Hi, we want to bid on a framework tender from a group of public transport workshops. They repaint bus and tram panels by hand and can't find painters any more. What they need is a six-axis painting robot arm, complete with floor frame, spray gun and hoses. With the private paint shops that would take the same arm, I count on 200 a year. It's a middle-priced product: cost matters, but tenders also score ratings that can be checked, spares from more than one supplier, and repair by their own fitters. A fitter should be able to change a motor with the arm left standing.

It must carry 14 kg, with the load's centre up to 150 mm in front of the tool flange and 80 mm off its axis. With the tool facing straight out, the flange has to reach 1.8 m from the column's axis at any height from 0.3 to 1.2 m above the floor. Strokes across and up and down run at 1.5 m/s out there, repeatable to ±0.5 mm, two shifts a day. The paint is solvent-based, so the booth counts as zone 1 and the arm has to be certifiable for it. It should be ready within 10 minutes of switching on. The foot must fit a 1.1 m square, and everything together must stay under 500 kg for their lifting gear.

Some things are fixed. The tool side is ISO 9409-1-50-4-M6, and the floor takes M16 anchors. Our existing 400 V control cabinet stays outside the booth; its cables end in two size 6B plugs and one M16 plug. Paint, thinner and air come from the wall in a 46 mm conduit, and dry compressed air is there too. We're a general machine works: no money for steel dies or moulds at this volume, and a handful of fitters with a hoist do the assembly.

---

**How long, and how heavy at the end**

The farthest point asked for is the flange 1.8 m out and 1.2 m up. I put axis 2 150 mm ahead of axis 1 and 569 mm above the floor. The wrist centre, 110 mm behind the flange, is then √(1.54² + 0.63²) = 1.66 m from axis 2. I choose an upper arm of 825 mm and a forearm of 1,020 mm, offset 200 mm above axis 3. The elbow is then still bent by about 54° at that point. Links just long enough would work nearly straight there, where the elbow has to race to move the gun in or out.

For the torques I estimate 58 kg for the upper arm, 41 kg for elbow and forearm and 14 kg for the wrist, with centres 0.4, 1.0 and 1.65 m from axis 2. The payload's centre is 2.11 m away at full stretch. Holding this level takes 9.81 × (23 + 41 + 23 + 30) = about 1,150 N m. These masses need weighing.

**Holding the arm up**

A 2 kW motor of 9.5 N m drives axis 2 through a spur pair of 29 and 83 teeth and a 55:1 cycloidal reducer, 157:1 in all. At 80% efficiency that is 9.5 × 157 × 0.8 = 1,190 N m, nearly all of it used up by holding. I could add a counterweight, but to take off 550 N m at a lever of 0.4 m it would weigh 140 kg, and the robot would pass 500 kg. A spring does it inside the upper arm. A drawbar hangs on a fixed crank pin 50 mm above axis 2 and pulls a piston onto a coil spring of 17 mm wire. With the arm level the spring is 83 mm short of its free length: 133 N/mm × 83 mm × 50 mm = 550 N m. The motor keeps about half its rated torque for moving.

The crank pin must stand still inside the turning hub, and that settles the shoulder. An arm hung on one side of a column has no fixed part on its other side. I put the arm between two cheeks instead: one carries the reducer, the other the crank pin and a thin 150 × 190 mm bearing. The second bearing also helps when axis 1 accelerates sideways. Its peak of 2,500 N m becomes a pair of 14 kN forces about 175 mm apart, not a tilting moment on one reducer.

Axis 1 uses the same drive unit, which halves the number of large spares. At the motor's rated 2,000 rpm it turns at 76°/s, or 2.4 m/s at 1.8 m.

Axis 3 gets a 1.2 kW motor and 134:1, rated 400 N m. Three spur gears in a leg beside the elbow let the motor lie up in the elbow box. The full payload level asks 9.81 × (7 + 12 + 18) = about 360 N m. That is thin, and I come back to it.

**Solvent outside, motors inside**

Flameproof housings round each motor are the obvious alternative. They fail at the wrist: its two 55 mm motors sit side by side and sweep about 124 mm in a forearm bore of about 130 mm. So the whole arm is one enclosure under slight air pressure. 160 l/min enters at the base and, by a lance, at the forearm's nose, and leaves through a valve in each shoulder cheek. For a volume of 160 l that gives five changes in 5 minutes. Flat covers have gaskets and closely spaced screws.

The cables then have to run inside too. A motor on the joint's axis would block them, so the large motors stand 112 mm to the side and a 44 mm bore is left through axes 1 and 2, 35 mm through axis 3 and 21 mm through axis 4. Each joint's wires lie loose in a braided sleeve between two holds. At peak torque the large motors take 8 × 20 / 9.5 = 17 A, so their pins and plugs are rated 20 A. Paint, thinner and spraying air stay outside in the conduit.

**The wrist**

Axis 4's motor sits in the elbow and turns the wrist through a tube, at 74:1 and 105 N m. Motors 5 and 6 ride behind the wrist and turn with it; leaving them in the elbow would need two more shafts nested along the forearm. Axis 5 has a 25:1 gearhead and an 11:50 bevel pair, rated 54 N m. The payload asks 14 × 9.81 × √(0.26² + 0.08²) = 37 N m. Axis 6 ends in a 50:1 strain wave unit of 16 N m, against 14 × 9.81 × 0.08 = 11 N m. The wrist plugs into a jaw coupling, so once the tool and the elbow's top cover are off, it leaves as a cartridge after four screws, three plugs and a cable tie. The price is that axis 6's bevel train moves with axis 5, and the controller must correct for it.

**What 200 a year allows**

With no steel dies, the big shells are A356 sand castings, milled at their joints; only the idle cheek is ductile iron. Welded steel would be heavier: even a 4 mm wall weighs 1.7 times as much as 7 mm of aluminium. Casting asks for draft and parting lines, and for screws that a straight driver reaches, hence the open pockets at the arm's flanges. The elbow leg and the gear cases are milled from 6061 plate, because they set gear centres. The wrist's fork and tilting body are 7075. Spur gears are hobbed from 42CrMo4. Lids are laser-cut sheet. Motors, reducers and bearings are bought, and sized by class and not after one catalogue, as the tender wants. The bevels are bought to drawing.

End stops protect the castings. Axis 1 has a soft steel pin 32 mm thick: 2,500 N m at 288 mm is 8.7 kN, and 44 mm below its socket that bends it at about 120 MPa. A runaway bends the pin, which is then replaced. Axis 3 works the same way. Axis 2 runs onto polyurethane rails.

**Putting it together, and getting back in**

The drive units are built on the bench. Box, base and cheeks go round them, then the balancer, and the upper arm is lowered over it. Elbow, forearm and wrist follow, and the harness is drawn through before the covers close. Motor 1 lifts out through a hatch in the shoulder's deck, motor 2 is under a cover, and motor 3 backs off its leg and leaves by the elbow's rear cover. Motors 5 and 6 come with the wrist. Motor 4 has only 23 mm behind it, so motor 3 must come out first.

**Against the brief**

- Payload of 14 kg: met for holding by these estimates on every axis but the third. Axis 3 uses 360 of 400 N m at full stretch, too close to call with unweighed links and nothing counted for speeding up. They must be weighed and its mean torque over a spraying cycle worked out; above 400 N m it needs a stronger motor, and above 420 a larger reducer too. Its two-shift duty with the full load is then to be tested. The gun and its valves, about 3 kg, ask only 9.81 × (7 + 12 + 4) = about 225 N m.
- Two shifts a day: life not shown. The hours of reducers and bearings and the fatigue of the balancer's spring have to be calculated.
- Reach of 1.8 m: met, 2.0 m at the worst height, 1.2 m.
- 1.5 m/s: met, 1.6 m/s or more at rated motor speed; the slowest is the upright stroke at 0.3 m height.
- ±0.5 mm: to be tested. Axis 1's spur backlash is only 0.12 / 83 / 55 × 2,100 mm = 0.06 mm at the flange; the reducers add their own.
- Zone 1: to be tested and certified. The purge control, which keeps the power off until the five changes are done and cuts it if the pressure falls, isn't in the model yet, only a port for its monitor.
- Ready in 10 minutes: 5 by calculation, to be tested.
- Foot: met, about 900 × 950 mm with the sockets.
- Under 500 kg: met by estimate. The budget is 404 kg, of which the floor frame is 130 and the iron cheek 34. My link estimates add up to some 30 kg more, so it must be weighed.
- Tool flange, anchors, cabinet plugs and conduit: met in size. The mating inserts for the cabinet's plugs must still be added to the parts; its power cable needs 2.5 mm² wire on eight pins, and whether it has that is to be asked.
- Motor change with the arm standing: met for 1, 2, 3, 5 and 6, with the arm propped or resting on a stop, since each brake sits in its motor; motor 4's way out is to be tried.
- 200 a year without steel dies or moulds: met; the castings need patterns and core boxes. Price: not costed.
- Spares from more than one supplier: to be checked against catalogues.

Some weak spots stay open. The stop pin of axis 1 only comes out downwards, and the base lies 6 mm below it, so after a runaway the robot has to come off its floor plate and the shoulder off the base. The pin's lug on the shoulder box must be redrawn so that fitters can change it with the robot standing. The harness from base to elbow is one piece and is renewed whole; the workshops have yet to say if that suits them. The conduit's loops suit spraying paths, not the bare arm's full range on axes 1, 4 and 6. Past them a hose could tear and spill solvent, so the controller must hold these axes to narrower ranges. That need is still missed: how far each may turn has to be worked out with the conduit on, the model below has only the bare arm's ranges, and no paint runs before they are set. The valves fold back beside the wrist, so axis 5 must stop at 58° with the valve block on the inside of the bend. The model's range of −105° to 120° lacks that limit, and the controller must get it before the tool is fitted. The root of the idle cheek's bearing spigot sees an estimated 54 MPa reversed. It holds up the arm, and A356 endures only about 60, so the idle cheek is cast in ductile iron, which endures about three times as much and adds 21 kg. I still want that one fatigue-tested first.

design.py (build123d, millimetres) builds the pieces and their assembly, and ends with product, the parts list, where each made piece names the folder of its shop programs. Part 1 of 6:

FILE: design.py
"""Six-axis painting robot, 14 kg payload, with its floor frame, spray gun and hoses."""

import math
from collections import namedtuple
from functools import cache

from build123d import *


# Links
A2_OUT, A2_UP = 150, 550  # axis 2, ahead of axis 1 and above the mounting face
UPPER_ARM = 825
ELBOW_OFFSET = 200  # axis 4 above axis 3
FOREARM = 1020  # along axis 4 to the wrist centre
WRIST = 110  # wrist centre to the flange face
POSE = {1: 5, 2: -23, 3: 162.5, 4: -50, 5: -57, 6: 30}  # from the arm pointing straight up
LIMITS = {1: (-160, 160), 2: (-90, 95), 3: (25, 168), 4: (-270, 270), 5: (-105, 120), 6: (-270, 270)}  # 2 and 3 end just before their buffers

# Shop standards
DRAFT = math.tan(math.radians(1.5))
PITCH = {3: 0.5, 4: 0.7, 5: 0.8, 6: 1, 8: 1.25, 10: 1.5, 12: 1.75, 16: 2}
CLEAR = {3: 3.4, 4: 4.5, 5: 5.5, 6: 6.6, 8: 9, 10: 11, 12: 13, 16: 17.5}
CAP_HEAD = {3: (5.5, 2.5), 4: (7, 3), 5: (8.5, 4), 6: (10, 5), 8: (13, 6), 10: (16, 8), 16: (24, 14)}  # ISO 4762: head, key
BUTTON_HEAD = {3: (5.7, 1.65, 2), 4: (7.6, 2.2, 2.5), 5: (9.5, 2.75, 3)}  # ISO 7380: head, height, key
DRILL_POINT = 140
LEAD_IN = 0.5
PRESS, LIGHT_PRESS, SNUG, SLIP = 0.04, 0.02, 0.01, 0.04  # on a shaft's diameter
CUP_FIT, BRONZE_CUP_FIT = 0.02, 0.04  # off the bore of a small bearing's housing: N6, and R6 for a drawn cup in bronze
GASKET, GASKET_GAP = 1, 0.85  # rubber, free and squeezed at 0.75 MPa; flat covers have their screws about 60 apart or closer, and bow under 0.06 between them
FOAM, FOAM_GAP = 3, 2

# A machined round feature: entered from the side "way", at the coordinate "level" along it.
Cut = namedtuple("Cut", "kind way level points d depth pitch", defaults=[0])


def drilled(way, level, points, d, depth):
    return Cut("drill", way, level, points, d, depth)


def tapped(way, level, points, d, depth, pitch=0):
    return Cut("tap", way, level, points, d, depth, pitch or PITCH[d])


def reamed(way, level, points, d, depth):
    return Cut("ream", way, level, points, d, depth)


def bored(way, level, points, d, depth):
    """A fitted seat with a lead-in."""
    return Cut("bore", way, level, points, d, depth)


def sunk(way, level, points, d, depth):
    """A counterbore, spot face or round pocket."""
    return Cut("sink", way, level, points, d, depth)


def marked(way, level, point):
    """A mastering mark. The two at a joint line up where its encoder is set: at 90 degrees on axes 3 and 5, at zero on the others"""
    return drilled(way, level, [point], 3, 3)


def ring(d, angles, centre=(0, 0)):
    """Points on a pitch circle: so many, evenly spaced half a step off the first axis, or at these angles."""
    if isinstance(angles, int):
        angles = [(k + 0.5) * 360 / angles for k in range(angles)]
    return [(centre[0] + d / 2 * math.cos(math.radians(a)), centre[1] + d / 2 * math.sin(math.radians(a))) for a in angles]


def corners(u, v, centre=(0, 0)):
    return [(centre[0] + a * u, centre[1] + b * v) for a, b in ((1, 1), (-1, 1), (-1, -1), (1, -1))]


def oblong(u0, u1, v0, v1, r):
    """Outlines are lists of circles (u, v, radius), anticlockwise, with a band drawn round them."""
    return [(u1 - r, v1 - r, r), (u0 + r, v1 - r, r), (u0 + r, v0 + r, r), (u1 - r, v0 + r, r)]


def dowel_slot(point, d):
    """The second of two dowels that stand far apart along u goes into a slot, with 1 of room each way."""
    return [(point[0] + side, point[1], d / 2) for side in (1, -1)]


def section(x0, x1, y0, y1, bevel, r):
    """Section of a cast arm: bevelled or round corners, and draft to both sides of the parting at x = 0."""
    def half(right, left, top):
        steps = [(right - r, bevel), (right - r - bevel, 0), (0, 0), (left + r + bevel, 0), (left + r, bevel)]
        return [(u, top - r - drop - DRAFT * (abs(u) - drop)) for u, drop in (steps if bevel else steps[1:4])]
    return [(u, v, r) for u, v in half(x1, x0, y1)] + [(-u, -v, r) for u, v in half(-x0, -x1, -y0)]


def centred(half_x, half_y, bevel, r):
    return section(-half_x, half_x, -half_y, half_y, bevel, r)


CENTRE = [(0, 0)]

# Bought drive parts, sized after their class and not after one catalogue; the motors are of the shortest build
Plug = namedtuple("Plug", "name boss")  # a motor's power plug, and the length of its socket's boss along the motor
LIGHT_PLUG, HEAVY_PLUG = Plug("Mini-Fit 2x2", 14), Plug("Mega-Fit 2x2", 18)  # 9 and 20 A a pin, both 600 V and latched
Motor = namedtuple("Motor", "frame length flange pilot pcd screw shaft reach key sockets name grams tapped plug", defaults=[False, LIGHT_PLUG])
LARGE_MOTOR = Motor(130, 148, 12, 110, 145, 8, 24, 38, (8, 3), "side", "AC servo motor 130, 2 kW, 9.5 N m at 2000 rpm, 5000 rpm at most, 400 V 8 A, power socket for 20 A, oil seal on the shaft", 9600, plug=HEAVY_PLUG)
MEDIUM_MOTOR = Motor(100, 128, 10, 80, 115, 6, 19, 32, (6, 2.5), "side", "AC servo motor 100, 1.2 kW, 3.8 N m at 3000 rpm, 5000 rpm at most, 400 V 3 A, tapped flange, oil seal on the shaft", 4900, True)
SMALL_MOTOR = Motor(60, 135, 8, 50, 70, 5, 14, 25, (5, 2), "side", "AC servo motor 60, 600 W, 1.9 N m at 3000 rpm, 5000 rpm at most, 400 V 1.7 A", 2100)
WRIST_MOTOR = Motor(55, 145, 8, 40, 63, 4, 10, 20, (3, 1.2), "end", "AC servo motor 55, 420 W, 0.8 N m at 5000 rpm, 8000 rpm at most, 400 V 1.2 A", 1600)
Reducer = namedtuple("Reducer", "flange body output length thick pilot pcd screw angles out_pcd out_screw out_count shaft tube bore web seal ratio name grams")
CASE_ANGLES, BLIND_ANGLES = list(range(144, 397, 28)), [64, 116]  # screws that go through the gear case, and those that end under the motor
LARGE_REDUCER = Reducer(222, 186, 176, 74, 12, 5, 204, 8, CASE_ANGLES + BLIND_ANGLES, 140, 10, 8, 70, 50, 44, 14, (72, 8), 55, "hollow cycloidal reducer 222, 55 to 1, 1250 N m", 20000)
MEDIUM_REDUCER = Reducer(170, 140, 130, 56, 12, 4, 155, 6, CASE_ANGLES, 104, 8, 8, 55, 40, 35, 14, (62, 7), 59, "hollow cycloidal reducer 170, 59 to 1, 420 N m", 9000)
SMALL_REDUCER = Reducer(114, 90, 80, 42, 8, 3, 103, 5, [20, 160, 200, 245, 295, 340], 64, 5, 12, 38, 25, 21, 10, (35, 7), 43, "hollow cycloidal reducer 114, 43 to 1, 110 N m", 2600)
Clip = namedtuple("Clip", "bore wall half screw")
BASE_CLIP, LEG_CLIP, CONDUIT_CLIP = Clip(20, 2, 7.5, 6), Clip(16.5, 2, 7.5, 6), Clip(48, 4, 12, 8)
# Spur gears: "seat" is the height of the lower face above the reducer's output face, "fit" is added to the bore
Gear = namedtuple("Gear", "module teeth width bore key seat fit")
LARGE_WHEEL, LARGE_PINION = Gear(2, 83, 20, LARGE_REDUCER.shaft, (12, 3), 82, -PRESS), Gear(2, 29, 22, LARGE_MOTOR.shaft, LARGE_MOTOR.key, 81, SLIP)
MEDIUM_WHEEL, MEDIUM_PINION = Gear(1.5, 86, 16, MEDIUM_REDUCER.shaft, (10, 3), 71, -PRESS), Gear(1.5, 38, 18, MEDIUM_MOTOR.shaft, MEDIUM_MOTOR.key, 70, SLIP)
SMALL_WHEEL, SMALL_PINION = Gear(1.25, 48, 12, SMALL_REDUCER.shaft, (6, 2.5), 47, -PRESS), Gear(1.25, 28, 13, SMALL_MOTOR.shaft, SMALL_MOTOR.key, 47, SLIP)
IDLER, IDLER_WASHER = Gear(1.5, 60, 21.5, 26, None, 69.25, -CUP_FIT), (20.1, 35, 1)
BACKLASH = 0.06  # off each gear's tooth


def centres(*gears):
    return sum(a.module * (a.teeth + b.teeth) / 2 for a, b in zip(gears, gears[1:]))


LARGE_OFFSET, SMALL_OFFSET = centres(LARGE_WHEEL, LARGE_PINION), centres(SMALL_WHEEL, SMALL_PINION)
IDLER_OFFSET, MEDIUM_OFFSET = centres(MEDIUM_WHEEL, IDLER), centres(MEDIUM_WHEEL, IDLER, MEDIUM_PINION)
LARGE_WASHER, MEDIUM_WASHER = (10.5, 20, 2), (8.4, 16, 1.6)  # ISO 7089, hardened: they spread the output screws' preload on the castings
OUTPUT_PILOT = 2  # depth of the recess that centres a reducer's output


def output_seat(reducer, axis, level):
    """What a link needs to carry a reducer's output and its cable tube."""
    way = "+" + axis
    return [bored(way, level + OUTPUT_PILOT, CENTRE, reducer.output, OUTPUT_PILOT),
            bored(way, level, CENTRE, reducer.tube + 4, reducer.web + 1),
            drilled(way, level, ring(reducer.out_pcd, reducer.out_count), CLEAR[reducer.out_screw], reducer.web + 1)]


# Floor frame
FLOOR_X, FLOOR_Y, FLOOR_T = 445, 460, 19.05
TRIM_T, TRIM_HIGH, TRIM_WIDE, TRIM_CORNER, TRIM_SEAM = 3.04, 53, 63, 62, 1
TRIM_NOTCH = (-130, 5, 50)
FLOOR = oblong(TRIM_T - FLOOR_X, FLOOR_X - TRIM_T, TRIM_T - FLOOR_Y, FLOOR_Y - TRIM_T, 5)
TRIM_LAP, TRIM_SCREWS = 18, [-400, -200, 200, 400]  # the strips' skirts are screwed to the plate's edge
TRIM_GATE = 168  # half the gap for the plugs
FLOOR_EARTH = tapped("+Y", FLOOR_Y - TRIM_T, [(-140, FLOOR_T / 2)], 6, 11)
ANCHORS = corners(410, 260) + corners(260, 425)  # for the site's eight M16 anchors, beside the base and under the strips

# Base, z from the mounting face
BASE_PLATE, BASE_T, BASE_WALL, BASE_RIB = oblong(-375, 375, -390, 390, 55), 28, 10, 10
BASE_SWELL = [(BASE_T - 4, 369), (42, 367), (70, 190)]  # height, radius
A1_SEAT, BASE_BOSS = 76, 100
BASE_BACK, DUCT_TOP = 450, 76
DUCT, PLUG_BOX = oblong(-45, 45, 120, 340, 12), oblong(-160, 160, 310, BASE_BACK, 14)
BASE_BAY = [(0, 0, 104), (146, 324, 14), (146, BASE_BACK - 14, 14), (-146, BASE_BACK - 14, 14), (-146, 324, 14)]
BAY_ROOM = [(0, 0, 91), (142, 325, 5), (142, BASE_BACK - 18, 5), (-142, BASE_BACK - 18, 5), (-142, 325, 5)]
LID_REBATE, LID_T = 7, 3.04
LID_SCREWS = [*ring(195, [222, 254, 286, 318]),
              *((s * x, y) for x, y in (*((96 + 9.5 * k, 56.5 * k - 16) for k in range(7)), (153, 383), *((x, BASE_BACK - 7) for x in (28, 84, 142))) for s in (1, -1))]
CORNER_BOLTS, SIDE_BOLTS = corners(330, 345), [(345, 0), (-345, 0), (0, -345)]
CORNER_SEAT, SIDE_SEAT = BASE_T - 4, 39
BASE_DOWELS, LIFT_HOLES = [(352, -275), (-352, -275)], corners(285, 295)
BASE_DOWEL_SLOT = dowel_slot(BASE_DOWELS[0], 12)
BASE_SLOTS, BASE_SLOT_SPAN = [[(x, 200, 10), (x, 145, 10)] for x in (348, -348)], (BASE_T - BASE_WALL - 1, BASE_SWELL[1][0] + 2)
STOP_RADIUS, STOP_D, STOP_TIP, STOP_LUG, STOP_SOCKET = 288, 32, 63, 115, 75
BUFFER, BUFFER_HIGH, BUFFER_SEAT, BUFFER_LUG = oblong(-10, 10, -26, 26, 6), 24, 56, oblong(-68, 68, 242, 314, 6)
BUFFERS = [(65, 278), (-65, 278)]
BUFFER_POCKETS = [[(x + u, y + v, r) for u, v, r in BUFFER] for x, y in BUFFERS]
PANEL_Z, PANEL_T = 40, 4.76
PANEL, PANEL_WINDOW = oblong(-146, 146, 7, 74, 5), oblong(-134, 134, 16, 64, 6)
PANEL_SCREWS = [*corners(140, 14, (0, PANEL_Z)), *((x, z) for z in (11.5, 69) for x in range(-112, 113, 56))]
POWER_X, SIGNAL_X, BRAKE_X, SELECTOR_X, BUTTON_X = -92, -10, 110, 78, 47
BOARD_X, BOARD_EDGE, BOARD_T, BOARD_HOLES, BOARD_POST = 80, oblong(-52, 52, -22, 22, 4), 1.6, corners(47.5, 17.5), 70
SOCKET_SCREWS, SOCKET_ROWS = corners(35, 16), {POWER_X: 4, SIGNAL_X: 5}  # rows of six contacts
HEAVY_PINS = 8  # the power socket's first contacts, for phases and earth of motors 1 and 2
BASE_POST, BASE_POST_Z, TALL_POST, LONG_POST, SHORT_POST, CLIP_POST = (-20, 228), 58, 170, 100, 70, 20  # posts that the harness is tied to
# The harness's clip sits on a stay that comes out with it; the stay's screws and the earth screw lie just behind the connector plate
CLIP_STAY_SCREWS, CLIP_STAY_T = [(BASE_POST[0], 410), (BASE_POST[0], 385)], 4.76
CLIP_STAY = [(*CLIP_STAY_SCREWS[0], 10), (*BASE_POST, 10)]
CLIP_STAY_THREAD = tapped("+Z", CLIP_STAY_T, [BASE_POST], 6, CLIP_STAY_T + 3)
EARTH_STUD, EARTH_WASHER = (-125, 405), (6.4, 11, 0.7)
BOND_STUD, BOND_SEAT = (-90, 420), DUCT_TOP - 1.5  # outside earth terminal, on a bare spot face
PURGE_X, PURGE_PORTS, NIPPLE_LONG, NIPPLE_HIGH = 160, [(357, 56), (378, 44)], 24, 18  # air in, for the nose and for the bay
MONITOR_PORT = tapped("-X", -PURGE_X, PURGE_PORTS[1:], 10, 18, 1)  # the pressure monitor's line, which carries no flow
DRAIN_PORT, DRAIN_OUTLET, DRAIN_FITTING = (70, 0), (340, 38), 14  # the oil of axis 1 runs out through its reducer's output and a hose
BASE_CUTS = [*output_seat(LARGE_REDUCER, "Z", A1_SEAT),
             sunk("+Z", BASE_T + 1, CORNER_BOLTS, 40, BASE_T + 1 - CORNER_SEAT), drilled("+Z", CORNER_SEAT, CORNER_BOLTS, CLEAR[16], CORNER_SEAT + 1),
             sunk("+Z", SIDE_SEAT + 12, SIDE_BOLTS, 34, 12), drilled("+Z", SIDE_SEAT, SIDE_BOLTS, CLEAR[16], SIDE_SEAT + 1),
             tapped("+Z", BASE_T, LIFT_HOLES, 16, BASE_T + 5),  # for eye bolts DIN 580 M16, whose shank is 27 long
             tapped("+X", PURGE_X, [*PURGE_PORTS, DRAIN_OUTLET], 10, 18, 1), tapped("+Z", A1_SEAT, [DRAIN_PORT], 10, LARGE_REDUCER.web + 3, 1),
             MONITOR_PORT, marked("+Z", DUCT_TOP, (0, 322)), sunk("+Z", DUCT_TOP, [BOND_STUD], 24, DUCT_TOP - BOND_SEAT), tapped("+Z", BOND_SEAT, [BOND_STUD], 6, 12),
             reamed("-Z", 0, BASE_DOWELS[1:], 12, BASE_T + 1), tapped("-Z", LID_REBATE, LID_SCREWS, 4, 11),
             sunk("-Z", BASE_POST_Z - 2, [*CLIP_STAY_SCREWS, EARTH_STUD], 22, 2), tapped("-Z", BASE_POST_Z, CLIP_STAY_SCREWS, 5, 10), tapped("-Z", BASE_POST_Z, [EARTH_STUD], 6, 11),
             tapped("+Y", BASE_BACK, PANEL_SCREWS, 4, 8)]

# Shoulder, seen along x: (y, z) from axis 1 and the mounting face
A2 = (-A2_OUT, A2_UP)
CHEEK_IN, CHEEK_WEB, CHEEK_OUT, CHEEK_RIM, CHEEK_SEAM, CHEEK_STEP = 113, 125, 162, 10, 131, 2
LOBE_FOOT = 170  # the cheeks, as cast, pass 6 over the buffers of axis 1 and 8 over the base
FRONT_LOBE = [(*A2, 127), (-126, 400, 200), (-255, LOBE_FOOT, 80), (150, LOBE_FOOT, 80)]
FRONT_CROWN = [(-146, 535, 45), (-130, 400, 112), (-235, 175, 25), (130, 175, 25)]
REAR_LOBE = [(215, 325, 90), (-30, 485, 90), (-30, 176, 80), (230, 176, 80)]
REAR_CROWN = [(200, 320, 40), (-30, 470, 40), (-30, 195, 30), (215, 195, 30)]
FRONT_DEPTH, REAR_DEPTH, COVER_RISE, COVER_WALL = 167, 150, 80, 5
COVER_POSTS, COVER_POST, COVER_GRIP = [(-260, 428), (15, 452), (-228, 178), (100, 195)], 160, 8
CHEEK_SEAT = CHEEK_WEB - 1
COVER_X, COVER_WASHER, CUP_SEAL_T = CHEEK_OUT + FOAM_GAP, (8.2, 14, 1), 16
COVER_BOSS, COVER_BOSS_RADIUS, COVER_WELL = CHEEK_SEAT + COVER_POST - COVER_X, 16, 24
COVER_CUTS = [sunk("+X", FRONT_DEPTH, COVER_POSTS, COVER_WELL, FRONT_DEPTH - COVER_BOSS - COVER_GRIP), drilled("+X", COVER_BOSS + COVER_GRIP, COVER_POSTS, CLEAR[8], COVER_GRIP + 1)]
LARGE_CASE_T, LARGE_CHAMBER = 46, 32
LARGE_TAIL, LARGE_DRAIN = LARGE_OFFSET + 92, (0, LARGE_OFFSET + 76)  # on axis 2 the drain lies below the pinion's pocket
LARGE_CASE = [(0, 0, LARGE_REDUCER.flange / 2), (56, LARGE_TAIL - 16, 16), (-56, LARGE_TAIL - 16, 16)]
LARGE_WINDOW = [(0, 0, 72), (51, LARGE_OFFSET + 51, 16), (*LARGE_DRAIN, 10), (-51, LARGE_OFFSET + 51, 16)]
TAIL_SCREWS, CASE_DOWELS = [(56, LARGE_TAIL - 13), (-56, LARGE_TAIL - 13)], [(0, -100), (78, 108)]
CASE_SCREWS = ring(LARGE_REDUCER.pcd, CASE_ANGLES) + TAIL_SCREWS
DRAIN_WAY, DRAIN_WAY_SEAT = [(0, 26)], LARGE_TAIL - 3.5
LARGE_TOP = LARGE_REDUCER.length + LARGE_CASE_T
LARGE_PLUGS, LARGE_POST = [(56, -15), (-56, -15)], (0, -44)
LARGE_CASE_CUTS = [bored("-Z", 0, CENTRE, LARGE_REDUCER.body, LARGE_REDUCER.pilot + 0.5), sunk("-Z", LARGE_REDUCER.pilot, CENTRE, 176, LARGE_CHAMBER - LARGE_REDUCER.pilot),
                   bored("+Z", LARGE_CASE_T, [(0, LARGE_OFFSET)], LARGE_MOTOR.pilot, 4), sunk("+Z", LARGE_CASE_T - 4, [(0, LARGE_OFFSET)], 68, 37),
                   bored("+Z", LARGE_CASE_T, CENTRE, *LARGE_REDUCER.seal), sunk("+Z", LARGE_CASE_T - 8, CENTRE, 58, 7),
                   drilled("-Z", 0, CASE_SCREWS, CLEAR[8], LARGE_CASE_T + 1), tapped("-Z", 0, ring(LARGE_REDUCER.pcd, BLIND_ANGLES), 8, 20), reamed("+Z", LARGE_CASE_T, CASE_DOWELS, 8, 11),
                   tapped("+Z", LARGE_CASE_T, ring(LARGE_MOTOR.pcd, 4, (0, LARGE_OFFSET)), 8, 17),
                   tapped("+Z", LARGE_CASE_T, [*LARGE_PLUGS, LARGE_DRAIN], 10, 17, 1), tapped("+Z", LARGE_CASE_T, [LARGE_POST], 6, 9),
                   sunk("+Y", LARGE_TAIL, DRAIN_WAY, 15, LARGE_TAIL - DRAIN_WAY_SEAT), drilled("+Y", DRAIN_WAY_SEAT, DRAIN_WAY, 9, 57), tapped("+Y", DRAIN_WAY_SEAT, DRAIN_WAY, 10, 10, 1)]
# A stop face on each side of the hub's neck meets a buffer 0.7 degrees past the range of axis 2. The drive's peak presses it 2 mm with 19 kN;
# a runaway at full speed and reach (490 J) presses it 10.5 mm with 110 kN and ends 5.7 degrees past, before any metal meets
STOP_FACE, STOP_GAP, STOP_ARM = 104, 2, 130
ARM_BUFFER, ARM_BUFFER_PLATE, ARM_BUFFER_SCREWS = (150, 60, 30), (210, 5), [(92, 0), (-92, 0)]
STOP_SEAT = STOP_FACE + STOP_GAP + ARM_BUFFER[2] + ARM_BUFFER_PLATE[1]
STOP_SEATS = [Pos(0, *A2) * Rot(limit + side * 90, 0, 0) * Pos(0, side * STOP_ARM, -STOP_SEAT) for limit, side in zip(LIMITS[2], (1, -1))]
STOP_TROUGH, STOP_TROUGH_DEEP = oblong(-CHEEK_IN - 12, CHEEK_IN + 12, -34, 34, 10), 16  # the front buffer's seat, with room for it to bulge
STOP_THREADS = tapped("+Z", 0, ARM_BUFFER_SCREWS, 8, 17)
BOX_FLOOR, BOX_DECK = A1_SEAT + LARGE_TOP, A2_UP - STOP_SEAT
BOX_SIDE = [(-298, BOX_DECK - 14, 14), (-316, 134, 14), (280, 134, 14), (280, 350, 14), (206, BOX_DECK - 14, 14)]
BOX_ROOM = [(-295, BOX_DECK - 19, 10), (-308, BOX_FLOOR + 29, 10), (275, BOX_FLOOR + 29, 10), (275, 347, 10), (204, BOX_DECK - 19, 10)]
STOP_BEAMS = [[(-236, 390, 20), (-304, 392, 32)], [(12, 385, 22), (-42, 394, 13), (12, 367, 22)]]  # under the buffers: 140 MPa in a runaway
# Motor 1 is unscrewed and lifted out through the deck
MOTOR_HATCH, MOTOR_LID = (oblong(-half, half, LARGE_OFFSET - half, LARGE_OFFSET + half, 12) for half in (70, 84))
MOTOR_HATCH_FLOOR, MOTOR_LID_SCREWS = BOX_DECK - 52, [point for u, v in ((75, 75), (77, 25), (25, 77)) for point in corners(u, v, (0, LARGE_OFFSET))]
BOX_SKIRT = [(-308, BOX_FLOOR - 15, 10), (-315, 60, 10), (275, 60, 10), (275, BOX_FLOOR - 15, 10)]
# A sill, 34 thick, and a rib at each end of it take the arm's moment from the cheeks to the gear case of axis 1
SILL_TOP = BOX_FLOOR + 37
BOX_SILL, SILL_SCREWS, RIB_SCREWS = oblong(-150, 235, BOX_FLOOR + 2, SILL_TOP, 8), [-140, -78, -10, 38, 85, 150], [(-98, 280), (222, 280)]
BOX_RIBS = [[(y, z, 8), (y, BOX_FLOOR + 24, 14)] for y, z in RIB_SCREWS]
WALL_SCREWS, BEAM_SCREWS = [(203, 388), (-301, 285), (-307, 224), (274, 224), (274, 345)], [(-292, 378), (-252, 379), (12, 390), (12, 362)]
CHEEK_SCREWS = [*WALL_SCREWS, *BEAM_SCREWS, *RIB_SCREWS, *((y, BOX_FLOOR + 17) for y in SILL_SCREWS)]
CHEEK_DOWELS = [(-220, 211), (215, 211)]
CHEEK_DOWEL_SLOT = dowel_slot(CHEEK_DOWELS[1], 10)
BOX_LUGS = [(-290, 334), (267, 160), (-170, BOX_DECK - 27), (268, 308)]  # bolt the casting to its milling fixture
CHEEK_FIXTURE, CHEEK_FIXTURE_D = [(-275, 255), (-268, 338), (-33, 385), (235, 360), (262, 275)], 18  # holes that do so for the cheeks
CHEEK_WINDOW, CHEEK_POST = oblong(28, 190, 230, 380, 30), (60, 394)
STOP_LUG_HALF, FLOOR_SEAT = 32, (-118, LARGE_TAIL + 4)
VENT, VENT_THREAD, VENT_BORE = (-180, 140), (25, 1.5), 20  # a purge outlet low in each cover's room, which blows off under the box
DRIVE_CUP, DRIVE_CUP_WALL, CUP_GUSSETS = 186, 7, [[(-270, 568, 3), (-275, 532, 8)], [(-38, 594, 3), (-27, 572, 7)]]
A2_SEAT = 50  # x of reducer 2's output face
BOX_HOSE, BOX_HOSE_Y, HOSE_POST = (85, 335), 294, 70  # posts for the paint conduit
STOP_THREAD = tapped("-Z", STOP_LUG + STOP_SOCKET, [(0, -STOP_RADIUS)], 16, 21)
BOX_CUTS = [*(cut for way, x in (("+X", CHEEK_IN), ("-X", -CHEEK_IN)) for cut in (tapped(way, x, CHEEK_SCREWS, 10, 22), reamed(way, x, CHEEK_DOWELS, 10, 14))),
            tapped("-Z", BOX_FLOOR, CASE_SCREWS, 8, 22), reamed("-Z", BOX_FLOOR, CASE_DOWELS, 8, 11), tapped("+Z", BOX_DECK, MOTOR_LID_SCREWS, 4, 14),
            bored("-Z", STOP_LUG, [(0, -STOP_RADIUS)], STOP_D, STOP_SOCKET), STOP_THREAD, marked("+Y", BOX_HOSE_Y + 3, (0, 140)),
            sunk("+Y", BOX_HOSE_Y + 3, [BOX_HOSE], 24, 3), tapped("+Y", BOX_HOSE_Y, [BOX_HOSE], 8, 12)]


def on_cheek(shape):
    """Points or circles of a drive unit, as they lie on the drive cheek with the motor below the axis."""
    return [(A2[0] - u, A2[1] - v, *r) for u, v, *r in shape]


def cheek_cuts(side):
    out, back = ("+X", "-X")[::side]
    return [sunk(out, side * (CHEEK_WEB + 1), CHEEK_SCREWS + COVER_POSTS, 18, CHEEK_WEB + 1 - CHEEK_SEAT),
            sunk(out, side * (CHEEK_WEB + 1), [VENT], 46, CHEEK_WEB + 1 - CHEEK_SEAT), tapped(back, side * CHEEK_IN, [VENT], VENT_THREAD[0], 15, VENT_THREAD[1]),
            drilled(back, side * CHEEK_IN, CHEEK_SCREWS, CLEAR[10], 13), reamed(back, side * CHEEK_IN, CHEEK_DOWELS[:1], 10, 13),
            tapped(back, side * CHEEK_IN, COVER_POSTS, 8, 15), drilled(back, side * CHEEK_IN, CHEEK_FIXTURE, CHEEK_FIXTURE_D, 13)]


# Balancer, in the upper arm's frame
CRANK, BALANCER_X, EYE_WIDE, EYE_RADIUS, EYE_TOP = 50, -6, 26, 22, 39
CRANK_SEAT, CRANK_JOURNAL = (24, 45), 25
HORN_X = BALANCER_X - EYE_WIDE / 2 - 0.3
IDLE_BEARING, IDLE_BEARING_X = (150, 190, 20), -107
SPRING_SEAT_Z, SPRING_FITTED, SPRING_FREE, SPRING_OUTER, SPRING_WIRE, SPRING_COILS = 295, 300, 335, 103, 17, 10
GUIDE_OUTER, GUIDE_WALL, GUIDE_LENGTH, GUIDE_SPIGOT = 112, 3, 382, 30
GUIDE_CAP = 50, GUIDE_OUTER, 7.94  # keeps piston and spring in the guide without the drawbar
SADDLE_Z, SADDLE_EYE = 450, 66.5  # clip of the harness on the guide
PISTON_HIGH, SWIVEL_D, SWIVEL_UP, SWIVEL_WIDE, SWIVEL_FLAT, SWIVEL_BEARING = 44, 31.5, 22, 38, 12.5, (25, 32, 20)
SWIVEL_Z = SPRING_SEAT_Z + SPRING_FITTED + SWIVEL_UP
# The drawbar is long enough for its nut to wind the free spring down. It pulls 4.1 to 11.7 kN: 24 MPa each way in threads that endure 46
DRAWBAR_D, DRAWBAR_SHANK, DRAWBAR_LONG, DRAWBAR_THREADS, DRAWBAR_IN, NUT_HIGH = 16, 14.6, 600, (40, 100), 14, 14.8
EYE = [(0, 0, EYE_RADIUS), (11, EYE_TOP - 4, 4), (-11, EYE_TOP - 4, 4)]
EYE_CUTS = [bored("+X", EYE_WIDE / 2, CENTRE, 32 - CUP_FIT, EYE_WIDE + 1), tapped("+Z", EYE_TOP, CENTRE, DRAWBAR_D, DRAWBAR_IN + 0.5)]
PISTON_CUTS = [bored("+X", GUIDE_OUTER / 2, [(0, SWIVEL_UP)], SWIVEL_BEARING[1] - BRONZE_CUP_FIT, GUIDE_OUTER)]
SWIVEL_CUTS = [*(sunk(way, s * SWIVEL_D / 2, CENTRE, 30, SWIVEL_D / 2 - SWIVEL_FLAT) for way, s in (("+X", 1), ("-X", -1))), drilled("+X", SWIVEL_FLAT, CENTRE, 16.5, 2 * SWIVEL_FLAT + 1)]
DRIVE_CHEEK_CUTS = [*cheek_cuts(1), tapped("-X", A2_SEAT + LARGE_TOP, on_cheek(CASE_SCREWS), 8, 22),
                    reamed("-X", A2_SEAT + LARGE_TOP, on_cheek(CASE_DOWELS), 8, 11), marked("+Z", A2_UP + FRONT_LOBE[0][2] + 3.5, (CHEEK_IN + 6, A2[0])),
                    sunk("+X", CHEEK_WEB + 3, [CHEEK_POST], 18, CHEEK_WEB + 3 - CHEEK_SEAT), tapped("-X", CHEEK_IN, [CHEEK_POST], 6, 15)]
# A screw through the cheek holds the crank pin on the floor of its seat, so that the swinging pull can't work it out
CRANK_CENTRE, CRANK_THREAD = [(A2[0], A2[1] + CRANK)], tapped("-Z", -CRANK_SEAT[1], CENTRE, 8, 14)
IDLE_CHEEK_CUTS = [*cheek_cuts(-1), bored("+X", HORN_X, CRANK_CENTRE, *CRANK_SEAT), sunk("-X", -CHEEK_WEB - 1, CRANK_CENTRE, 18, CHEEK_WEB + 1 - CHEEK_SEAT),
                   drilled("-X", -CHEEK_SEAT, CRANK_CENTRE, CLEAR[8], CHEEK_SEAT + HORN_X - CRANK_SEAT[1] + 1)]

# Upper arm, z along it from axis 2
HUB_RADIUS, HUB_HALF, HUB_BORE, HUB_TOP, ARM_TOP = 118, 111, 108, 165, 680
ARM_HALF_X, ARM_HALF_Y, HUB_COLLAR = 76, 89, 26
HUB_NECK, HUB_FLANGE = ([(v, -u, r) for u, v, r in centred(STOP_FACE, half, bevel, 14)] for half, bevel in ((84, 14), (93, 20)))  # parted at y = 0
NECK, ARM_FLANGE, ARM_TUBE, ARM_MOUTH = centred(92, STOP_FACE, 20, 14), centred(93, STOP_FACE + 1, 20, 14), centred(ARM_HALF_X, ARM_HALF_Y, 8, 14), centred(65, 78, 14, 8)
ARM_BORE, ARM_GRIP, ARM_FLARE = centred(ARM_HALF_X - 7, ARM_HALF_Y - 7, 8, 7), 14, 60
# The flanges' screws stand 7 outside the tube, so that they drop straight in and a straight driver of 13 runs along it
ARM_SIDE_SCREWS, ARM_FACE_SCREWS, ARM_SCREW_X, ARM_SCREW_Y = [-52, 0, 52], [-48, 0, 48], ARM_HALF_X + 7, ARM_HALF_Y + 7
ARM_SCREWS = [(s * ARM_SCREW_X, y) for s in (1, -1) for y in ARM_SIDE_SCREWS] + [(x, s * ARM_SCREW_Y) for s in (1, -1) for x in ARM_FACE_SCREWS]
ARM_POCKET = (22, 50, 6.8, 3.5)  # wide, long, floor behind the screw's axis, corner
ARM_DOWELS = [(-63, 75), (63, -75)]
HUB_CABLE, HUB_POST, SEAT_SPIGOT = (46, 56), (0, 68), 8
HUB_BLEND, HUB_MARK = 12, marked("+Z", HUB_RADIUS, (HUB_HALF - 6, 0))
HUB_CUTS = [*output_seat(LARGE_REDUCER, "X", A2_SEAT), sunk("+X", HUB_HALF, CENTRE, 222, 10),
            bored("-X", -HUB_HALF, CENTRE, IDLE_BEARING[1] + SLIP, HUB_HALF + IDLE_BEARING_X + IDLE_BEARING[2]),
            bored("+Z", HUB_TOP, [(BALANCER_X, 0)], GUIDE_OUTER, SEAT_SPIGOT), drilled("+Z", HUB_TOP, [HUB_CABLE], 25, 22),
            tapped("+Z", HUB_TOP, ARM_SCREWS, 8, 18), reamed("+Z", HUB_TOP, ARM_DOWELS, 8, 11), tapped("+Z", HUB_TOP, [HUB_POST], 6, 9)]
# A hatch lies on the side "way" of a link, on a seat at "y", with its middle at "z"
Hatch = namedtuple("Hatch", "outline window screws way y z")
HATCH_T = 2.28


def slim_hatch(half, *place):
    return Hatch([(0, half, 20), (0, -half, 20)], [(0, half - 8, 10), (0, 8 - half, 10)], [*corners(15, half + 6), *corners(15, half / 3 + 2)], *place)


def hatch_threads(hatch, depth):
    return tapped(hatch.way, hatch.y, [(u, hatch.z + v) for u, v in hatch.screws], 3, depth)


ARM_HATCH = slim_hatch(45, "-Y", 0.8 - ARM_HALF_Y, 410)
SERVICE_HATCH = Hatch(oblong(-51, 51, -111, 111, 20), oblong(-40, 40, -100, 100, 20), [*(point for v in (18, 54, 90) for point in corners(45.5, v)), *corners(18, 105.5)],
                      "+Y", ARM_HALF_Y - 1.6, 385)  # hand hole to the harness's holds
ARM_HOSE, ARM_HOSE_X = (26, 600), ARM_HALF_X - 1
RATING_PLATE, RATING_PLATE_T, RATING_PLATE_AT = oblong(-26, 26, -37, 37, 3), 0.76, (20, 308)
ARM_CUTS = [drilled("-Z", HUB_TOP, ARM_SCREWS, CLEAR[8], ARM_GRIP + 1), drilled("+Z", ARM_TOP, ARM_SCREWS, CLEAR[8], ARM_GRIP + 1),
            reamed("-Z", HUB_TOP, ARM_DOWELS, 8, 11), reamed("+Z", ARM_TOP, ARM_DOWELS, 8, 11),
            sunk("+X", ARM_HOSE_X + 2, [ARM_HOSE], 24, 2), tapped("+X", ARM_HOSE_X, [ARM_HOSE], 8, 16),
            hatch_threads(ARM_HATCH, 8), hatch_threads(SERVICE_HATCH, 8)]

# Arm head, from axis 3
HEAD_RADIUS, HEAD_NEAR, HEAD_FAR, HEAD_FOOT, A3_SEAT = 95, -102, 82, ARM_TOP - UPPER_ARM, 28
HEAD_PAD, HEAD_MOUTH, HEAD_WELL, HEAD_COVER_T = [(0, 0, 91), (-66, -72, 14), (66, -72, 14)], 72, 88, 3.04
NECK_HALVES = [(-102, 94, 94, HEAD_FAR - 4, 18), (-30, 84, 68, HEAD_FAR - 8, 8)]  # z, front, back, far side, bevel; the back leaves the elbow box room to overrun
HEAD_NECK = [(HEAD_FOOT, NECK), (-122, NECK), *((z, section(-84, far, -front, back, bevel, 14)) for z, front, back, far, bevel in NECK_HALVES)]
# The stop pin of axis 3 stands in the head's far side and wears a buffer, which an ear of the leg meets just past each end of the range.
# A runaway bends the pin before any castings meet, and it is then renewed
ELBOW_STOP_ARM, ELBOW_STOP_ANGLE, ELBOW_STOP_PAST = 123, 258, 0.7
ELBOW_STOP_D, ELBOW_STOP_SOCKET, ELBOW_STOP_MOUTH, ELBOW_STOP_STUD = 25, 50, HEAD_FAR - 4, 12
ELBOW_STOP, ELBOW_STOP_FLOOR = ring(2 * ELBOW_STOP_ARM, [ELBOW_STOP_ANGLE]), ELBOW_STOP_MOUTH - ELBOW_STOP_SOCKET
ELBOW_STOP_RIB = oblong(ELBOW_STOP[0][0] - 22, ELBOW_STOP[0][0] + 22, HEAD_FOOT, -HEAD_WELL, 8)
ELBOW_BUFFER, ELBOW_BUFFER_X = (ELBOW_STOP_D, 40, 30), 93
HEAD_SCREWS = [*ring(164, range(-15, 196, 35)), (-66, -72), (-22, -79), (22, -79), (66, -72)]
HEAD_CABLE, HEAD_POST, HEAD_EARTH, HEAD_WEB = (-34, 54), (37, -37), (0, -35), A3_SEAT - MEDIUM_REDUCER.web
HEAD_CUTS = [*output_seat(MEDIUM_REDUCER, "X", A3_SEAT), tapped("-X", HEAD_NEAR, HEAD_SCREWS, 4, 8),
             tapped("-Z", HEAD_FOOT, ARM_SCREWS, 8, 18), reamed("-Z", HEAD_FOOT, ARM_DOWELS, 8, 11),
             tapped("-X", HEAD_WEB, [HEAD_EARTH, HEAD_POST], 6, MEDIUM_REDUCER.web + 3)]
ELBOW_STOP_CUTS = [sunk("+X", ELBOW_BUFFER_X, ELBOW_STOP, ELBOW_STOP_D + 12, ELBOW_BUFFER_X - ELBOW_STOP_MOUTH),  # room for the pin to bend
                   bored("+X", ELBOW_STOP_MOUTH, ELBOW_STOP, ELBOW_STOP_D, ELBOW_STOP_SOCKET), tapped("+X", ELBOW_STOP_FLOOR, ELBOW_STOP, ELBOW_STOP_STUD, 18)]
HEAD_MARK = marked("+Y", HEAD_RADIUS, (HEAD_FAR - 6, 0))

# Elbow leg, in the frame of reducer 3, y toward the box
LEG, LEG_T, LEG_FLOOR, LEG_LID_T = [(0, 0, HEAD_RADIUS), (50, 243, 32), (-50, 243, 32)], 36, 12, 7.94
LEG_X = A3_SEAT + MEDIUM_REDUCER.length
LEG_EAR, LEG_EAR_FOOT = [(-63, 6, 6), (9, 6, 6), (9, 14, 6), (-7, 38, 6), (-83, 58, 6)], 16  # from where it meets the buffer; it passes beside the head's flange
LEG_EAR_ANGLES = [ELBOW_STOP_ANGLE + 90 - limit + side * ELBOW_STOP_PAST for limit, side in zip(LIMITS[3], (1, -1))]
LEG_CHAMBER = [(0, 0, 69), (0, IDLER_OFFSET, 50), (0, MEDIUM_OFFSET, 33), (0, IDLER_OFFSET, 50)]
LEG_SCREWS, LEG_DOWELS = [(s * u, v) for u, v in ((68, 135), (66, 224), (52, 252)) for s in (1, -1)], [(30, 256), (-68, 168)]
LEG_LID_SCREWS = [*ring(157, [186, 242, 298, 354]), (72, 66), (-72, 66)]
LEG_CABLE, LEG_POST = (0, 253), (-17, 135)
LEG_COVER, LEG_CROWN, LEG_COVER_DEPTH = [(0, 0, 92), (49, 241, 31), (-49, 241, 31)], [(0, 0, 62), (40, 238, 16), (-40, 238, 16)], 54
LEG_COVER_SCREWS, LEG_COVER_GRIP = [(76, 20), (-76, 20), (68, 195), (-68, 195)], 28
IDLER_PIN = (20, 36)
# A straight key reaches the screws of motor 3 through the closed lid: two by open holes, and the two beside the idler by those of the oil plugs
LEG_MOTOR_SCREWS, LEG_MOTOR_GRIP = ring(MEDIUM_MOTOR.pcd, 4, (0, MEDIUM_OFFSET)), 6
LEG_KEY_HOLES, LEG_PLUGS = LEG_MOTOR_SCREWS[:2], LEG_MOTOR_SCREWS[2:]
LEG_MARK = marked("+X", HEAD_RADIUS, (0, 6))
LEG_WELLS = sunk("+Z", LEG_T, LEG_MOTOR_SCREWS, 11, LEG_T - LEG_MOTOR_GRIP)
LEG_CUTS = [bored("-Z", 0, CENTRE, MEDIUM_REDUCER.body, MEDIUM_REDUCER.pilot + 0.5), sunk("-Z", MEDIUM_REDUCER.pilot, CENTRE, 62, LEG_FLOOR - 3),
            bored("-Z", 0, [(0, MEDIUM_OFFSET)], MEDIUM_MOTOR.pilot, 4), sunk("-Z", 4, [(0, MEDIUM_OFFSET)], 63, LEG_FLOOR - 3),
            tapped("-Z", 0, ring(MEDIUM_REDUCER.pcd, CASE_ANGLES), 6, 15), drilled("-Z", 0, LEG_MOTOR_SCREWS, CLEAR[6], LEG_MOTOR_GRIP + 1),
            drilled("-Z", 0, LEG_SCREWS, CLEAR[8], LEG_T + 1), reamed("-Z", 0, LEG_DOWELS, 8, 11), sunk("-Z", 0, [LEG_CABLE], 26, LEG_T + 1),
            bored("+Z", LEG_FLOOR, [(0, IDLER_OFFSET)], IDLER_PIN[0], 8), tapped("+Z", LEG_T, LEG_LID_SCREWS, 5, 10)]
LEG_LID_CUTS = [bored("-Z", 0, CENTRE, MEDIUM_REDUCER.seal[0], LEG_LID_T + 0.5), bored("-Z", 0, [(0, IDLER_OFFSET)], IDLER_PIN[0], 4.5),
                tapped("+Z", LEG_LID_T, LEG_COVER_SCREWS, 5, 10), tapped("+Z", LEG_LID_T, LEG_PLUGS, 10, 11, 1), tapped("+Z", LEG_LID_T, [LEG_POST], 6, 11),
                drilled("+Z", LEG_LID_T, LEG_LID_SCREWS, CLEAR[5], LEG_LID_T + 1)]


def on_elbow(shape):
    """Points or circles of the leg as (y, z) of the elbow."""
    return [(v, -u, *r) for u, v, *r in shape]


# Forearm, z along axis 4 from the foot of axis 3
FORE_ROOT, FORE_END, NOSE_TIP, FORE_GRIP = 238, 838, 928, 14
FORE_FLANGE, FORE_COLLAR = centred(80, 88, 0, 16), centred(73.5, 73.5, 0, 16)
FORE_SKIN = [(FORE_ROOT, FORE_FLANGE), (FORE_ROOT + 12, FORE_FLANGE), (318, centred(62, 67, 0, 14)), (822, centred(70.5, 70, 0, 14)), (826, FORE_COLLAR), (FORE_END, FORE_COLLAR)]
FORE_ROOM = [(FORE_ROOT, centred(60, 65, 0, 9)), (318, centred(57, 62, 0, 9)), (790, centred(65, 65, 0, 9)), (816, centred(65.5, 65, 0, 50)), (FORE_END, centred(66, 66, 0, 56))]

FORE_SIDE_SCREWS, FORE_FACE_SCREWS, FORE_SCREW_X, FORE_SCREW_Y = [-34, 34], [-46, 46], 71, 78
FORE_SCREWS = [(s * FORE_SCREW_X, y) for s in (1, -1) for y in FORE_SIDE_SCREWS] + [(x, s * FORE_SCREW_Y) for s in (1, -1) for x in FORE_FACE_SCREWS] + [(0, FORE_SCREW_Y)]
FORE_POCKET = (16, 58, 5.5, 2.5)
FORE_DOWELS = [(FORE_SCREW_X, 0), (-FORE_SCREW_X, 0)]
FORE_HATCH = slim_hatch(60, "+Y", 67.2, 568)
NOSE_SCREWS, NOSE_GRIP, NOSE_DOWELS = corners(58, 58), 14, [(62, 44), (-62, -44)]
FORE_CUTS = [drilled("-Z", FORE_ROOT, FORE_SCREWS, CLEAR[6], FORE_GRIP + 1), reamed("-Z", FORE_ROOT, FORE_DOWELS, 6, 9),
             tapped("+Z", FORE_END, NOSE_SCREWS, 6, 13), reamed("+Z", FORE_END, NOSE_DOWELS, 4, 7),
             hatch_threads(FORE_HATCH, 7)]
SMALL_CASE_T, SMALL_CHAMBER, SMALL_POST = 30, 19, (0, -40)
PURGE_WAY, LANCE, LANCE_ROOT, LANCE_CLIP_Z = (48, 52), (8, 10, 590), 213, 640  # a lance takes the purge air past the wrist's motors
SMALL_CASE_CUTS = [bored("-Z", 0, CENTRE, SMALL_REDUCER.body, SMALL_REDUCER.pilot + 0.3), sunk("-Z", SMALL_REDUCER.pilot, CENTRE, 68, SMALL_CHAMBER - SMALL_REDUCER.pilot),
                   tapped("-Z", 0, ring(SMALL_REDUCER.pcd, SMALL_REDUCER.angles), 5, 10), drilled("-Z", 0, [(PURGE_WAY[0], -PURGE_WAY[1])], LANCE[1] + 0.1, SMALL_CASE_T + 1),
                   drilled("-Z", 0, [(x, -y) for x, y in FORE_SCREWS], CLEAR[6], SMALL_CASE_T + 1), reamed("-Z", 0, FORE_DOWELS, 6, SMALL_CASE_T + 1),
                   bored("+Z", SMALL_CASE_T, [(0, SMALL_OFFSET)], SMALL_MOTOR.pilot, 4), sunk("+Z", SMALL_CASE_T - 4, [(0, SMALL_OFFSET)], 41, 21.7),
                   bored("+Z", SMALL_CASE_T, CENTRE, *SMALL_REDUCER.seal), sunk("+Z", SMALL_CASE_T - 7, CENTRE, 29, 5),
                   tapped("+Z", SMALL_CASE_T, ring(SMALL_MOTOR.pcd, 4, (0, SMALL_OFFSET)), 5, 13), tapped("+Z", SMALL_CASE_T, [SMALL_POST], 6, 9)]

# Elbow box, from axis 3: z along the forearm, y toward axis 4
ELBOW_BACK, ELBOW_FRONT, ELBOW_TOP = -100, FORE_ROOT - SMALL_CASE_T, ELBOW_OFFSET + 88
ELBOW_HALF_BACK, ELBOW_HALF_FRONT, ELBOW_WALL, ELBOW_ROOF = 102, 80, 6, 13
ELBOW_BELLY = [(ELBOW_BACK, 58), (-94, 58), (-55, 88), (-20, 103), (ELBOW_FRONT, ELBOW_OFFSET - 88)]  # the short rear lip clears the head in an overrun
ELBOW_FLOOR = [(ELBOW_BACK, 65), (-96, 65), (-58, 95), (-22, 110), (ELBOW_FRONT - 22, 117)]
ELBOW_MOUTH = [(0, ELBOW_OFFSET, 54), (-27, ELBOW_OFFSET - 74, 6), (27, ELBOW_OFFSET - 74, 6)]
ELBOW_PAD, ELBOW_WINDOW = 16, oblong(MEDIUM_OFFSET - 54, MEDIUM_OFFSET + 54, -58, 54, 10)
# Motor 3 backs 40 off the leg and leaves by the rear cover, its pinion passing along this groove
PINION_WAY = oblong(LEG_X - ELBOW_PAD - 14, LEG_X - 5, MEDIUM_OFFSET - 34, MEDIUM_OFFSET + 34, 6)
TOP_COVER, TOP_SEAT, TOP_COVER_T = [(52, 184, 10), (-52, 184, 10), (-68, -50, 10), (68, -50, 10)], ELBOW_TOP - 4, 3.04
TOP_WINDOW, TOP_SCREWS = oblong(-44, 34, -40, 172, 12), [*((x, z) for z in range(-50, 183, 58) for x in (52, -52)), (0, 182), (0, -50)]
REAR_SCREWS, REAR_GRIP = [(s * 34, y) for y in (70, 276) for s in (1, -1)], 20
REAR_CROWN_SECTION, REAR_COVER_DEPTH = section(-80, 80, 88, 165, 0, 30), 148
HOSE_BOSS, HOSE_BOSS_X = (205, 150), 90
ELBOW_CUTS = [tapped("+X", LEG_X, on_elbow(LEG_SCREWS), 8, 20), reamed("+X", LEG_X, on_elbow(LEG_DOWELS), 8, 11), sunk("+X", LEG_X, on_elbow([LEG_CABLE]), 26, ELBOW_PAD + 1),
              tapped("+X", HOSE_BOSS_X, [HOSE_BOSS], 8, 16), tapped("+Z", ELBOW_FRONT, [(PURGE_WAY[0], ELBOW_OFFSET + PURGE_WAY[1])], 10, 25, 1),
              tapped("+Z", ELBOW_FRONT, [(x, ELBOW_OFFSET + y) for x, y in FORE_SCREWS], 6, 13), reamed("+Z", ELBOW_FRONT, [(x, ELBOW_OFFSET + y) for x, y in FORE_DOWELS], 6, 9),
              tapped("-Z", ELBOW_BACK, REAR_SCREWS, 5, 11), tapped("+Y", TOP_SEAT, TOP_SCREWS, 4, 13)]
REAR_COVER_CUTS = [sunk("+Z", 62, REAR_SCREWS[2:], 13, 62 - REAR_GRIP), drilled("-Z", 0, REAR_SCREWS, CLEAR[5], REAR_GRIP + 1)]
REAR_POCKETS, REAR_POCKET_FLOOR = [oblong(x - 8.5, x + 8.5, REAR_GRIP, 134, 3.5) for x, _ in REAR_SCREWS[:2]], 75
LEG_COVER_CUTS = [sunk("+Z", LEG_COVER_DEPTH, LEG_COVER_SCREWS, 10, LEG_COVER_DEPTH - LEG_COVER_GRIP), drilled("-Z", 0, LEG_COVER_SCREWS, CLEAR[5], LEG_COVER_GRIP + 1)]

# Wrist, z from its centre
BALL, NECK_D, NECK_END, SLOT, SLOT_FLOOR, SLOT_CORNER, TILT_HALF, TILT_RELIEF = 61, 95, -101.5, 16.5, -66, 6, 14, 59.7
WRIST_BEARING, WRIST_SEAL = (90, 106, 8), (NECK_D, 110, 7)
# The motor carrier clamps the bearing's inner ring through a shim that is chosen for this nip. The bearing ring's spigot clamps
# the outer ring, and its flange stays clear of the nose even on a ring that is 0.12 under size
BEARING_SHIM, BEARING_NIP, RING_GAP = 0.5, 0.04, 0.3
FORK_END = NECK_END - WRIST_BEARING[2] - BEARING_SHIM
NECK_SLEEVE_LONG = 12  # the hardened track of the lip seal
CAP_X, CAP_D, CAP_HIGH, CAP_SPIGOT, CAP_PCD = 46, 77, 14, 63, 70
CAP_SCREWS = ring(CAP_PCD, range(0, 360, 60))
AXLE_BEARING, AXLE_SEAT, AXLE_JOURNAL = (17, 30, 7), 19, 20
# Bevel pairs. That of axis 5 carries the joint's own torque: with a load factor of 1.5, its flanks bear 1200 MPa at 54 N m and 1550 at the peak of 90,
# its roots 290 and 480. It is shimmed to 0.02 of backlash, under 2 minutes of arc; those of axis 6 run ahead of its reducer
Bevel = namedtuple("Bevel", "module pinion crown face backlash")
TILT_BEVEL, WAVE_BEVEL, BEVEL_SHIFT = Bevel(2, 11, 50, 17, 0.01), Bevel(1.25, 12, 48, 10, BACKLASH), 0.35
SHAFT_X, SHIM = 31, 0.3  # shims are chosen at assembly: behind each pinion for its cone, and in the caps for the backlash
SHAFTS = [(-SHAFT_X, 0), (SHAFT_X, 0)]
PINION_BEARING, PINION_SHOULDER, SHORT_PINION, LONG_PINION, PINION_KEY = (10, 19, 18), 34, 78, 114, 8
PINION_BACK = PINION_SHOULDER + PINION_BEARING[2]
CARTRIDGE_D, CARTRIDGE_FRONT, CARTRIDGE_FLANGE = 25, 52, (27.5, 2)  # carries the pinion of axis 5 in two bearings
FRONT_BEARING, THRUST_BEARING, THRUST_SEAT = (15, 21, 12), (12, 21, 18), 66
CARTRIDGE_LIP = THRUST_SEAT + THRUST_BEARING[2] + SHIM
TILT_PINION, TILT_KEY, TILT_COUPLING = 108.5, (4, 4, 20), (20, 45.5)
CROWN_D, CROWN_WEB, IDLER_FLOOR = 59, 7, 3
TILT_CROWN_D, CROWN_SCREWS, CROWN_DOWELS = 99, ring(42, 4), ring(42, [0, 180])
CROWN_ROOM = sunk("+X", -SLOT, CENTRE, 104, 10.5)  # undercut in the fork's cheek
# Each seal of axis 5 runs on a hardened, ground ring in the fork's slot. Both edges of a ring have a lead-in of 16 degrees that is
# higher than the seal's nip, so the lips ride up on them as the tilting body goes in
TRACK_SEAT, TRACK_BORE, TRACK_D, TRACK_T, TRACK_SPIGOT, TRACK_LEAD = sunk("-X", SLOT, CENTRE, CROWN_ROOM.d, 2), 101.6, 116, 2, 1.5, (1.4, 0.4)
TILT_SEAL, TILT_SEAL_NIP, TILT_WAIST = (103, 109, 2.6), 0.3, 72
SCOOP_D, SCOOP_FROM = 93, 59  # room for the tilting body at the ends of its range
DRUM_D, DRUM_FACE, WAVE_BODY, WAVE_BACK, WAVE_FLANGE, WAVE_PCD, WAVE_OUT = 90, 80, 63, 62, (79, 8), 71, (46, 96)
DRUM_SEAT, FLANGE_NECK, FLANGE_SCREWS, FLANGE_SEAT = 92, 59.5, ring(22, 6), -10.2  # the screws' heads lie below the recess
FLANGE_D, FLANGE_PCD, FLANGE_RECESS, FLANGE_DOWEL = 63, 50, (31.5, 6), [(0, 25)]  # ISO 9409-1-50-4-M6
CARRIER_STEP, CARRIER_BACK, CARRIER_D, CARRIER_SCREWS = FORK_END - 12, FORK_END - 26, 124, corners(12, 37)
CARRIER_DOWELS = [(0, 37), (0, -37)]  # line the drives up with their pinions, and carry the torque of axis 4
GEARHEAD_LONG, GEARHEAD_RATIO, GEARHEAD_REACH, GEARHEAD_KEY = 62, 25, 27, (4, 1.5)
CAGE_T, CAGE_HALF, CAGE_FLAT, CAGE_TIP, CAGE_FOOT, CAGE_END, CAGE_HUB_T = 12, 30, 30, 54, 18, -485, 30
CAGE_FOOT_SCREWS, CAGE_HUB_SCREWS, CAGE_POST = corners(22, 47.5), corners(22, CAGE_FLAT + CAGE_T / 2), (-22, 17)
CAGE_FOOT_DOWELS, CAGE_HUB_DOWELS = ([(0, y) for _, y in screws[::2]] for screws in (CAGE_FOOT_SCREWS, CAGE_HUB_SCREWS))
# The wrist plugs into a backlash-free jaw coupling, which takes up 0.7 each way along the axis and 0.1 across it
JAW_D, JAW_HUB, JAW_GAP, JAW_COUNT, JAW_LEAD, SPIDER_BORE, SPIDER_WIDE, STUB_COLLAR = 80, 45, 24, 4, 2, 38, 18, 8
DRIVE_TUBE_D, DRIVE_KEY, DRIVE_FLANGE_T = 40, (8, 3), 30
ROLL_DOWELS = ring(SMALL_REDUCER.out_pcd, [90, 270])  # diamond pins, as the pilot centres; beside them the output's twelve screws hold 365 N m on a greasy face
A4_SEAT = FORE_ROOT + SMALL_REDUCER.length
DRIVE_STUB_LONG = JAW_HUB + STUB_COLLAR + CAGE_HUB_T
DRIVE_TUBE_LONG = FOREARM + CAGE_END - DRIVE_STUB_LONG - JAW_GAP - A4_SEAT
DRIVE_KEYS, STUB_KEYS, DRIVE_KEY_LONG = [DRIVE_FLANGE_T / 2, DRIVE_TUBE_LONG - JAW_HUB / 2], [JAW_HUB / 2, DRIVE_STUB_LONG - CAGE_HUB_T / 2], 22
COUPLING_D, COUPLING_LONG, COUPLING_BACK = 16, 34, CARRIER_BACK + 4
RING_D, RING_T, RING_SCREWS = 125, 5, ring(116, 8)
NOSE_SKIN = [(FORE_END, FORE_COLLAR), (FOREARM + FORK_END, centred(69.5, 70, 0, 38)), (NOSE_TIP, centred(60, 60, 0, 52))]
NOSE_POCKETS = [[(x, y, 7.5), (1.25 * x, 1.25 * y, 7.5)] for x, y in NOSE_SCREWS]
NOSE_CUTS = [sunk("-Z", FORE_END, CENTRE, 129, FOREARM + FORK_END - FORE_END), bored("-Z", FOREARM + FORK_END, CENTRE, WRIST_BEARING[1], NECK_END - FORK_END),
             sunk("-Z", FOREARM + NECK_END, CENTRE, 100, 9), bored("+Z", NOSE_TIP, CENTRE, *WRIST_SEAL[1:]),
             drilled("-Z", FORE_END, NOSE_SCREWS, CLEAR[6], NOSE_GRIP + 1),
             reamed("-Z", FORE_END, NOSE_DOWELS, 4, 7), tapped("-Z", FOREARM + FORK_END, RING_SCREWS, 4, 8)]
NOSE_PORT = tapped("-X", -73, [(-10, 862)], 6, 11)  # plugged; the purge is sampled here
NOSE_SIDE_CUTS = [NOSE_PORT, marked("+Y", 70.5, (0, FOREARM + FORK_END - 5))]
FORK_CUTS = [*(cut for way, s in (("+X", 1), ("-X", -1)) for cut in (
                 sunk(way, s * (BALL + 1), CENTRE, CAP_D + 2, BALL + 1 - CAP_X), bored(way, s * CAP_X, CENTRE, CAP_SPIGOT, CAP_X - SLOT + 1), tapped(way, s * CAP_X, CAP_SCREWS, 3, 7))),
             reamed("-Z", FORK_END, SHAFTS[:1], CARTRIDGE_D, -FORK_END - 26), reamed("-Z", FORK_END, SHAFTS[1:], PINION_BEARING[1], -FORK_END - 28),
             tapped("-Z", FORK_END, CARRIER_SCREWS, 6, 10), reamed("-Z", FORK_END, CARRIER_DOWELS, 8, 11)]
FORK_MARKS = [marked("+Y", NECK_D / 2, (0, NOSE_TIP - FOREARM + 6)), marked("+Z", 58, (SLOT + 4, 0))]
TILT_MARK, DRUM_MARK, FLANGE_MARK = marked("+Y", 60.5, (TILT_HALF - 4, 0)), marked("-Y", -DRUM_D / 2, (0, DRUM_FACE + 4)), marked("-Y", -FLANGE_D / 2, (0, -3.2))
TILT_CUTS = [tapped("-X", -TILT_HALF, CROWN_SCREWS, 5, 11.5), reamed("-X", -TILT_HALF, CROWN_DOWELS, 6, 9),
             reamed("-X", -TILT_HALF, CENTRE, AXLE_SEAT, 20), sunk("+X", TILT_HALF, CENTRE, CAP_SPIGOT, TILT_HALF - IDLER_FLOOR),
             reamed("+Z", WAVE_BACK, CENTRE, PINION_BEARING[1], 43), tapped("+Z", DRUM_FACE, ring(WAVE_PCD, 6), 4, 9)]
WRIST_CAP_CUTS = [sunk("+Z", CAP_HIGH, CAP_SCREWS, 6, CAP_HIGH - 2), drilled("+Z", 2, CAP_SCREWS, CLEAR[3], 3)]
DRUM_CAP_CUTS = [sunk("+Z", DRUM_SEAT + 12, ring(WAVE_PCD, 6), 7.5, 12), drilled("+Z", DRUM_SEAT, ring(WAVE_PCD, 6), CLEAR[4], 5)]
FLANGE_CUTS = [sunk("+Z", -FLANGE_RECESS[1], FLANGE_SCREWS, 7.5, -FLANGE_RECESS[1] - FLANGE_SEAT), drilled("+Z", FLANGE_SEAT, FLANGE_SCREWS, CLEAR[4], 5),
               tapped("+Z", 0, ring(FLANGE_PCD, 4), 6, 15), reamed("+Z", 0, FLANGE_DOWEL, 6, 6.5)]
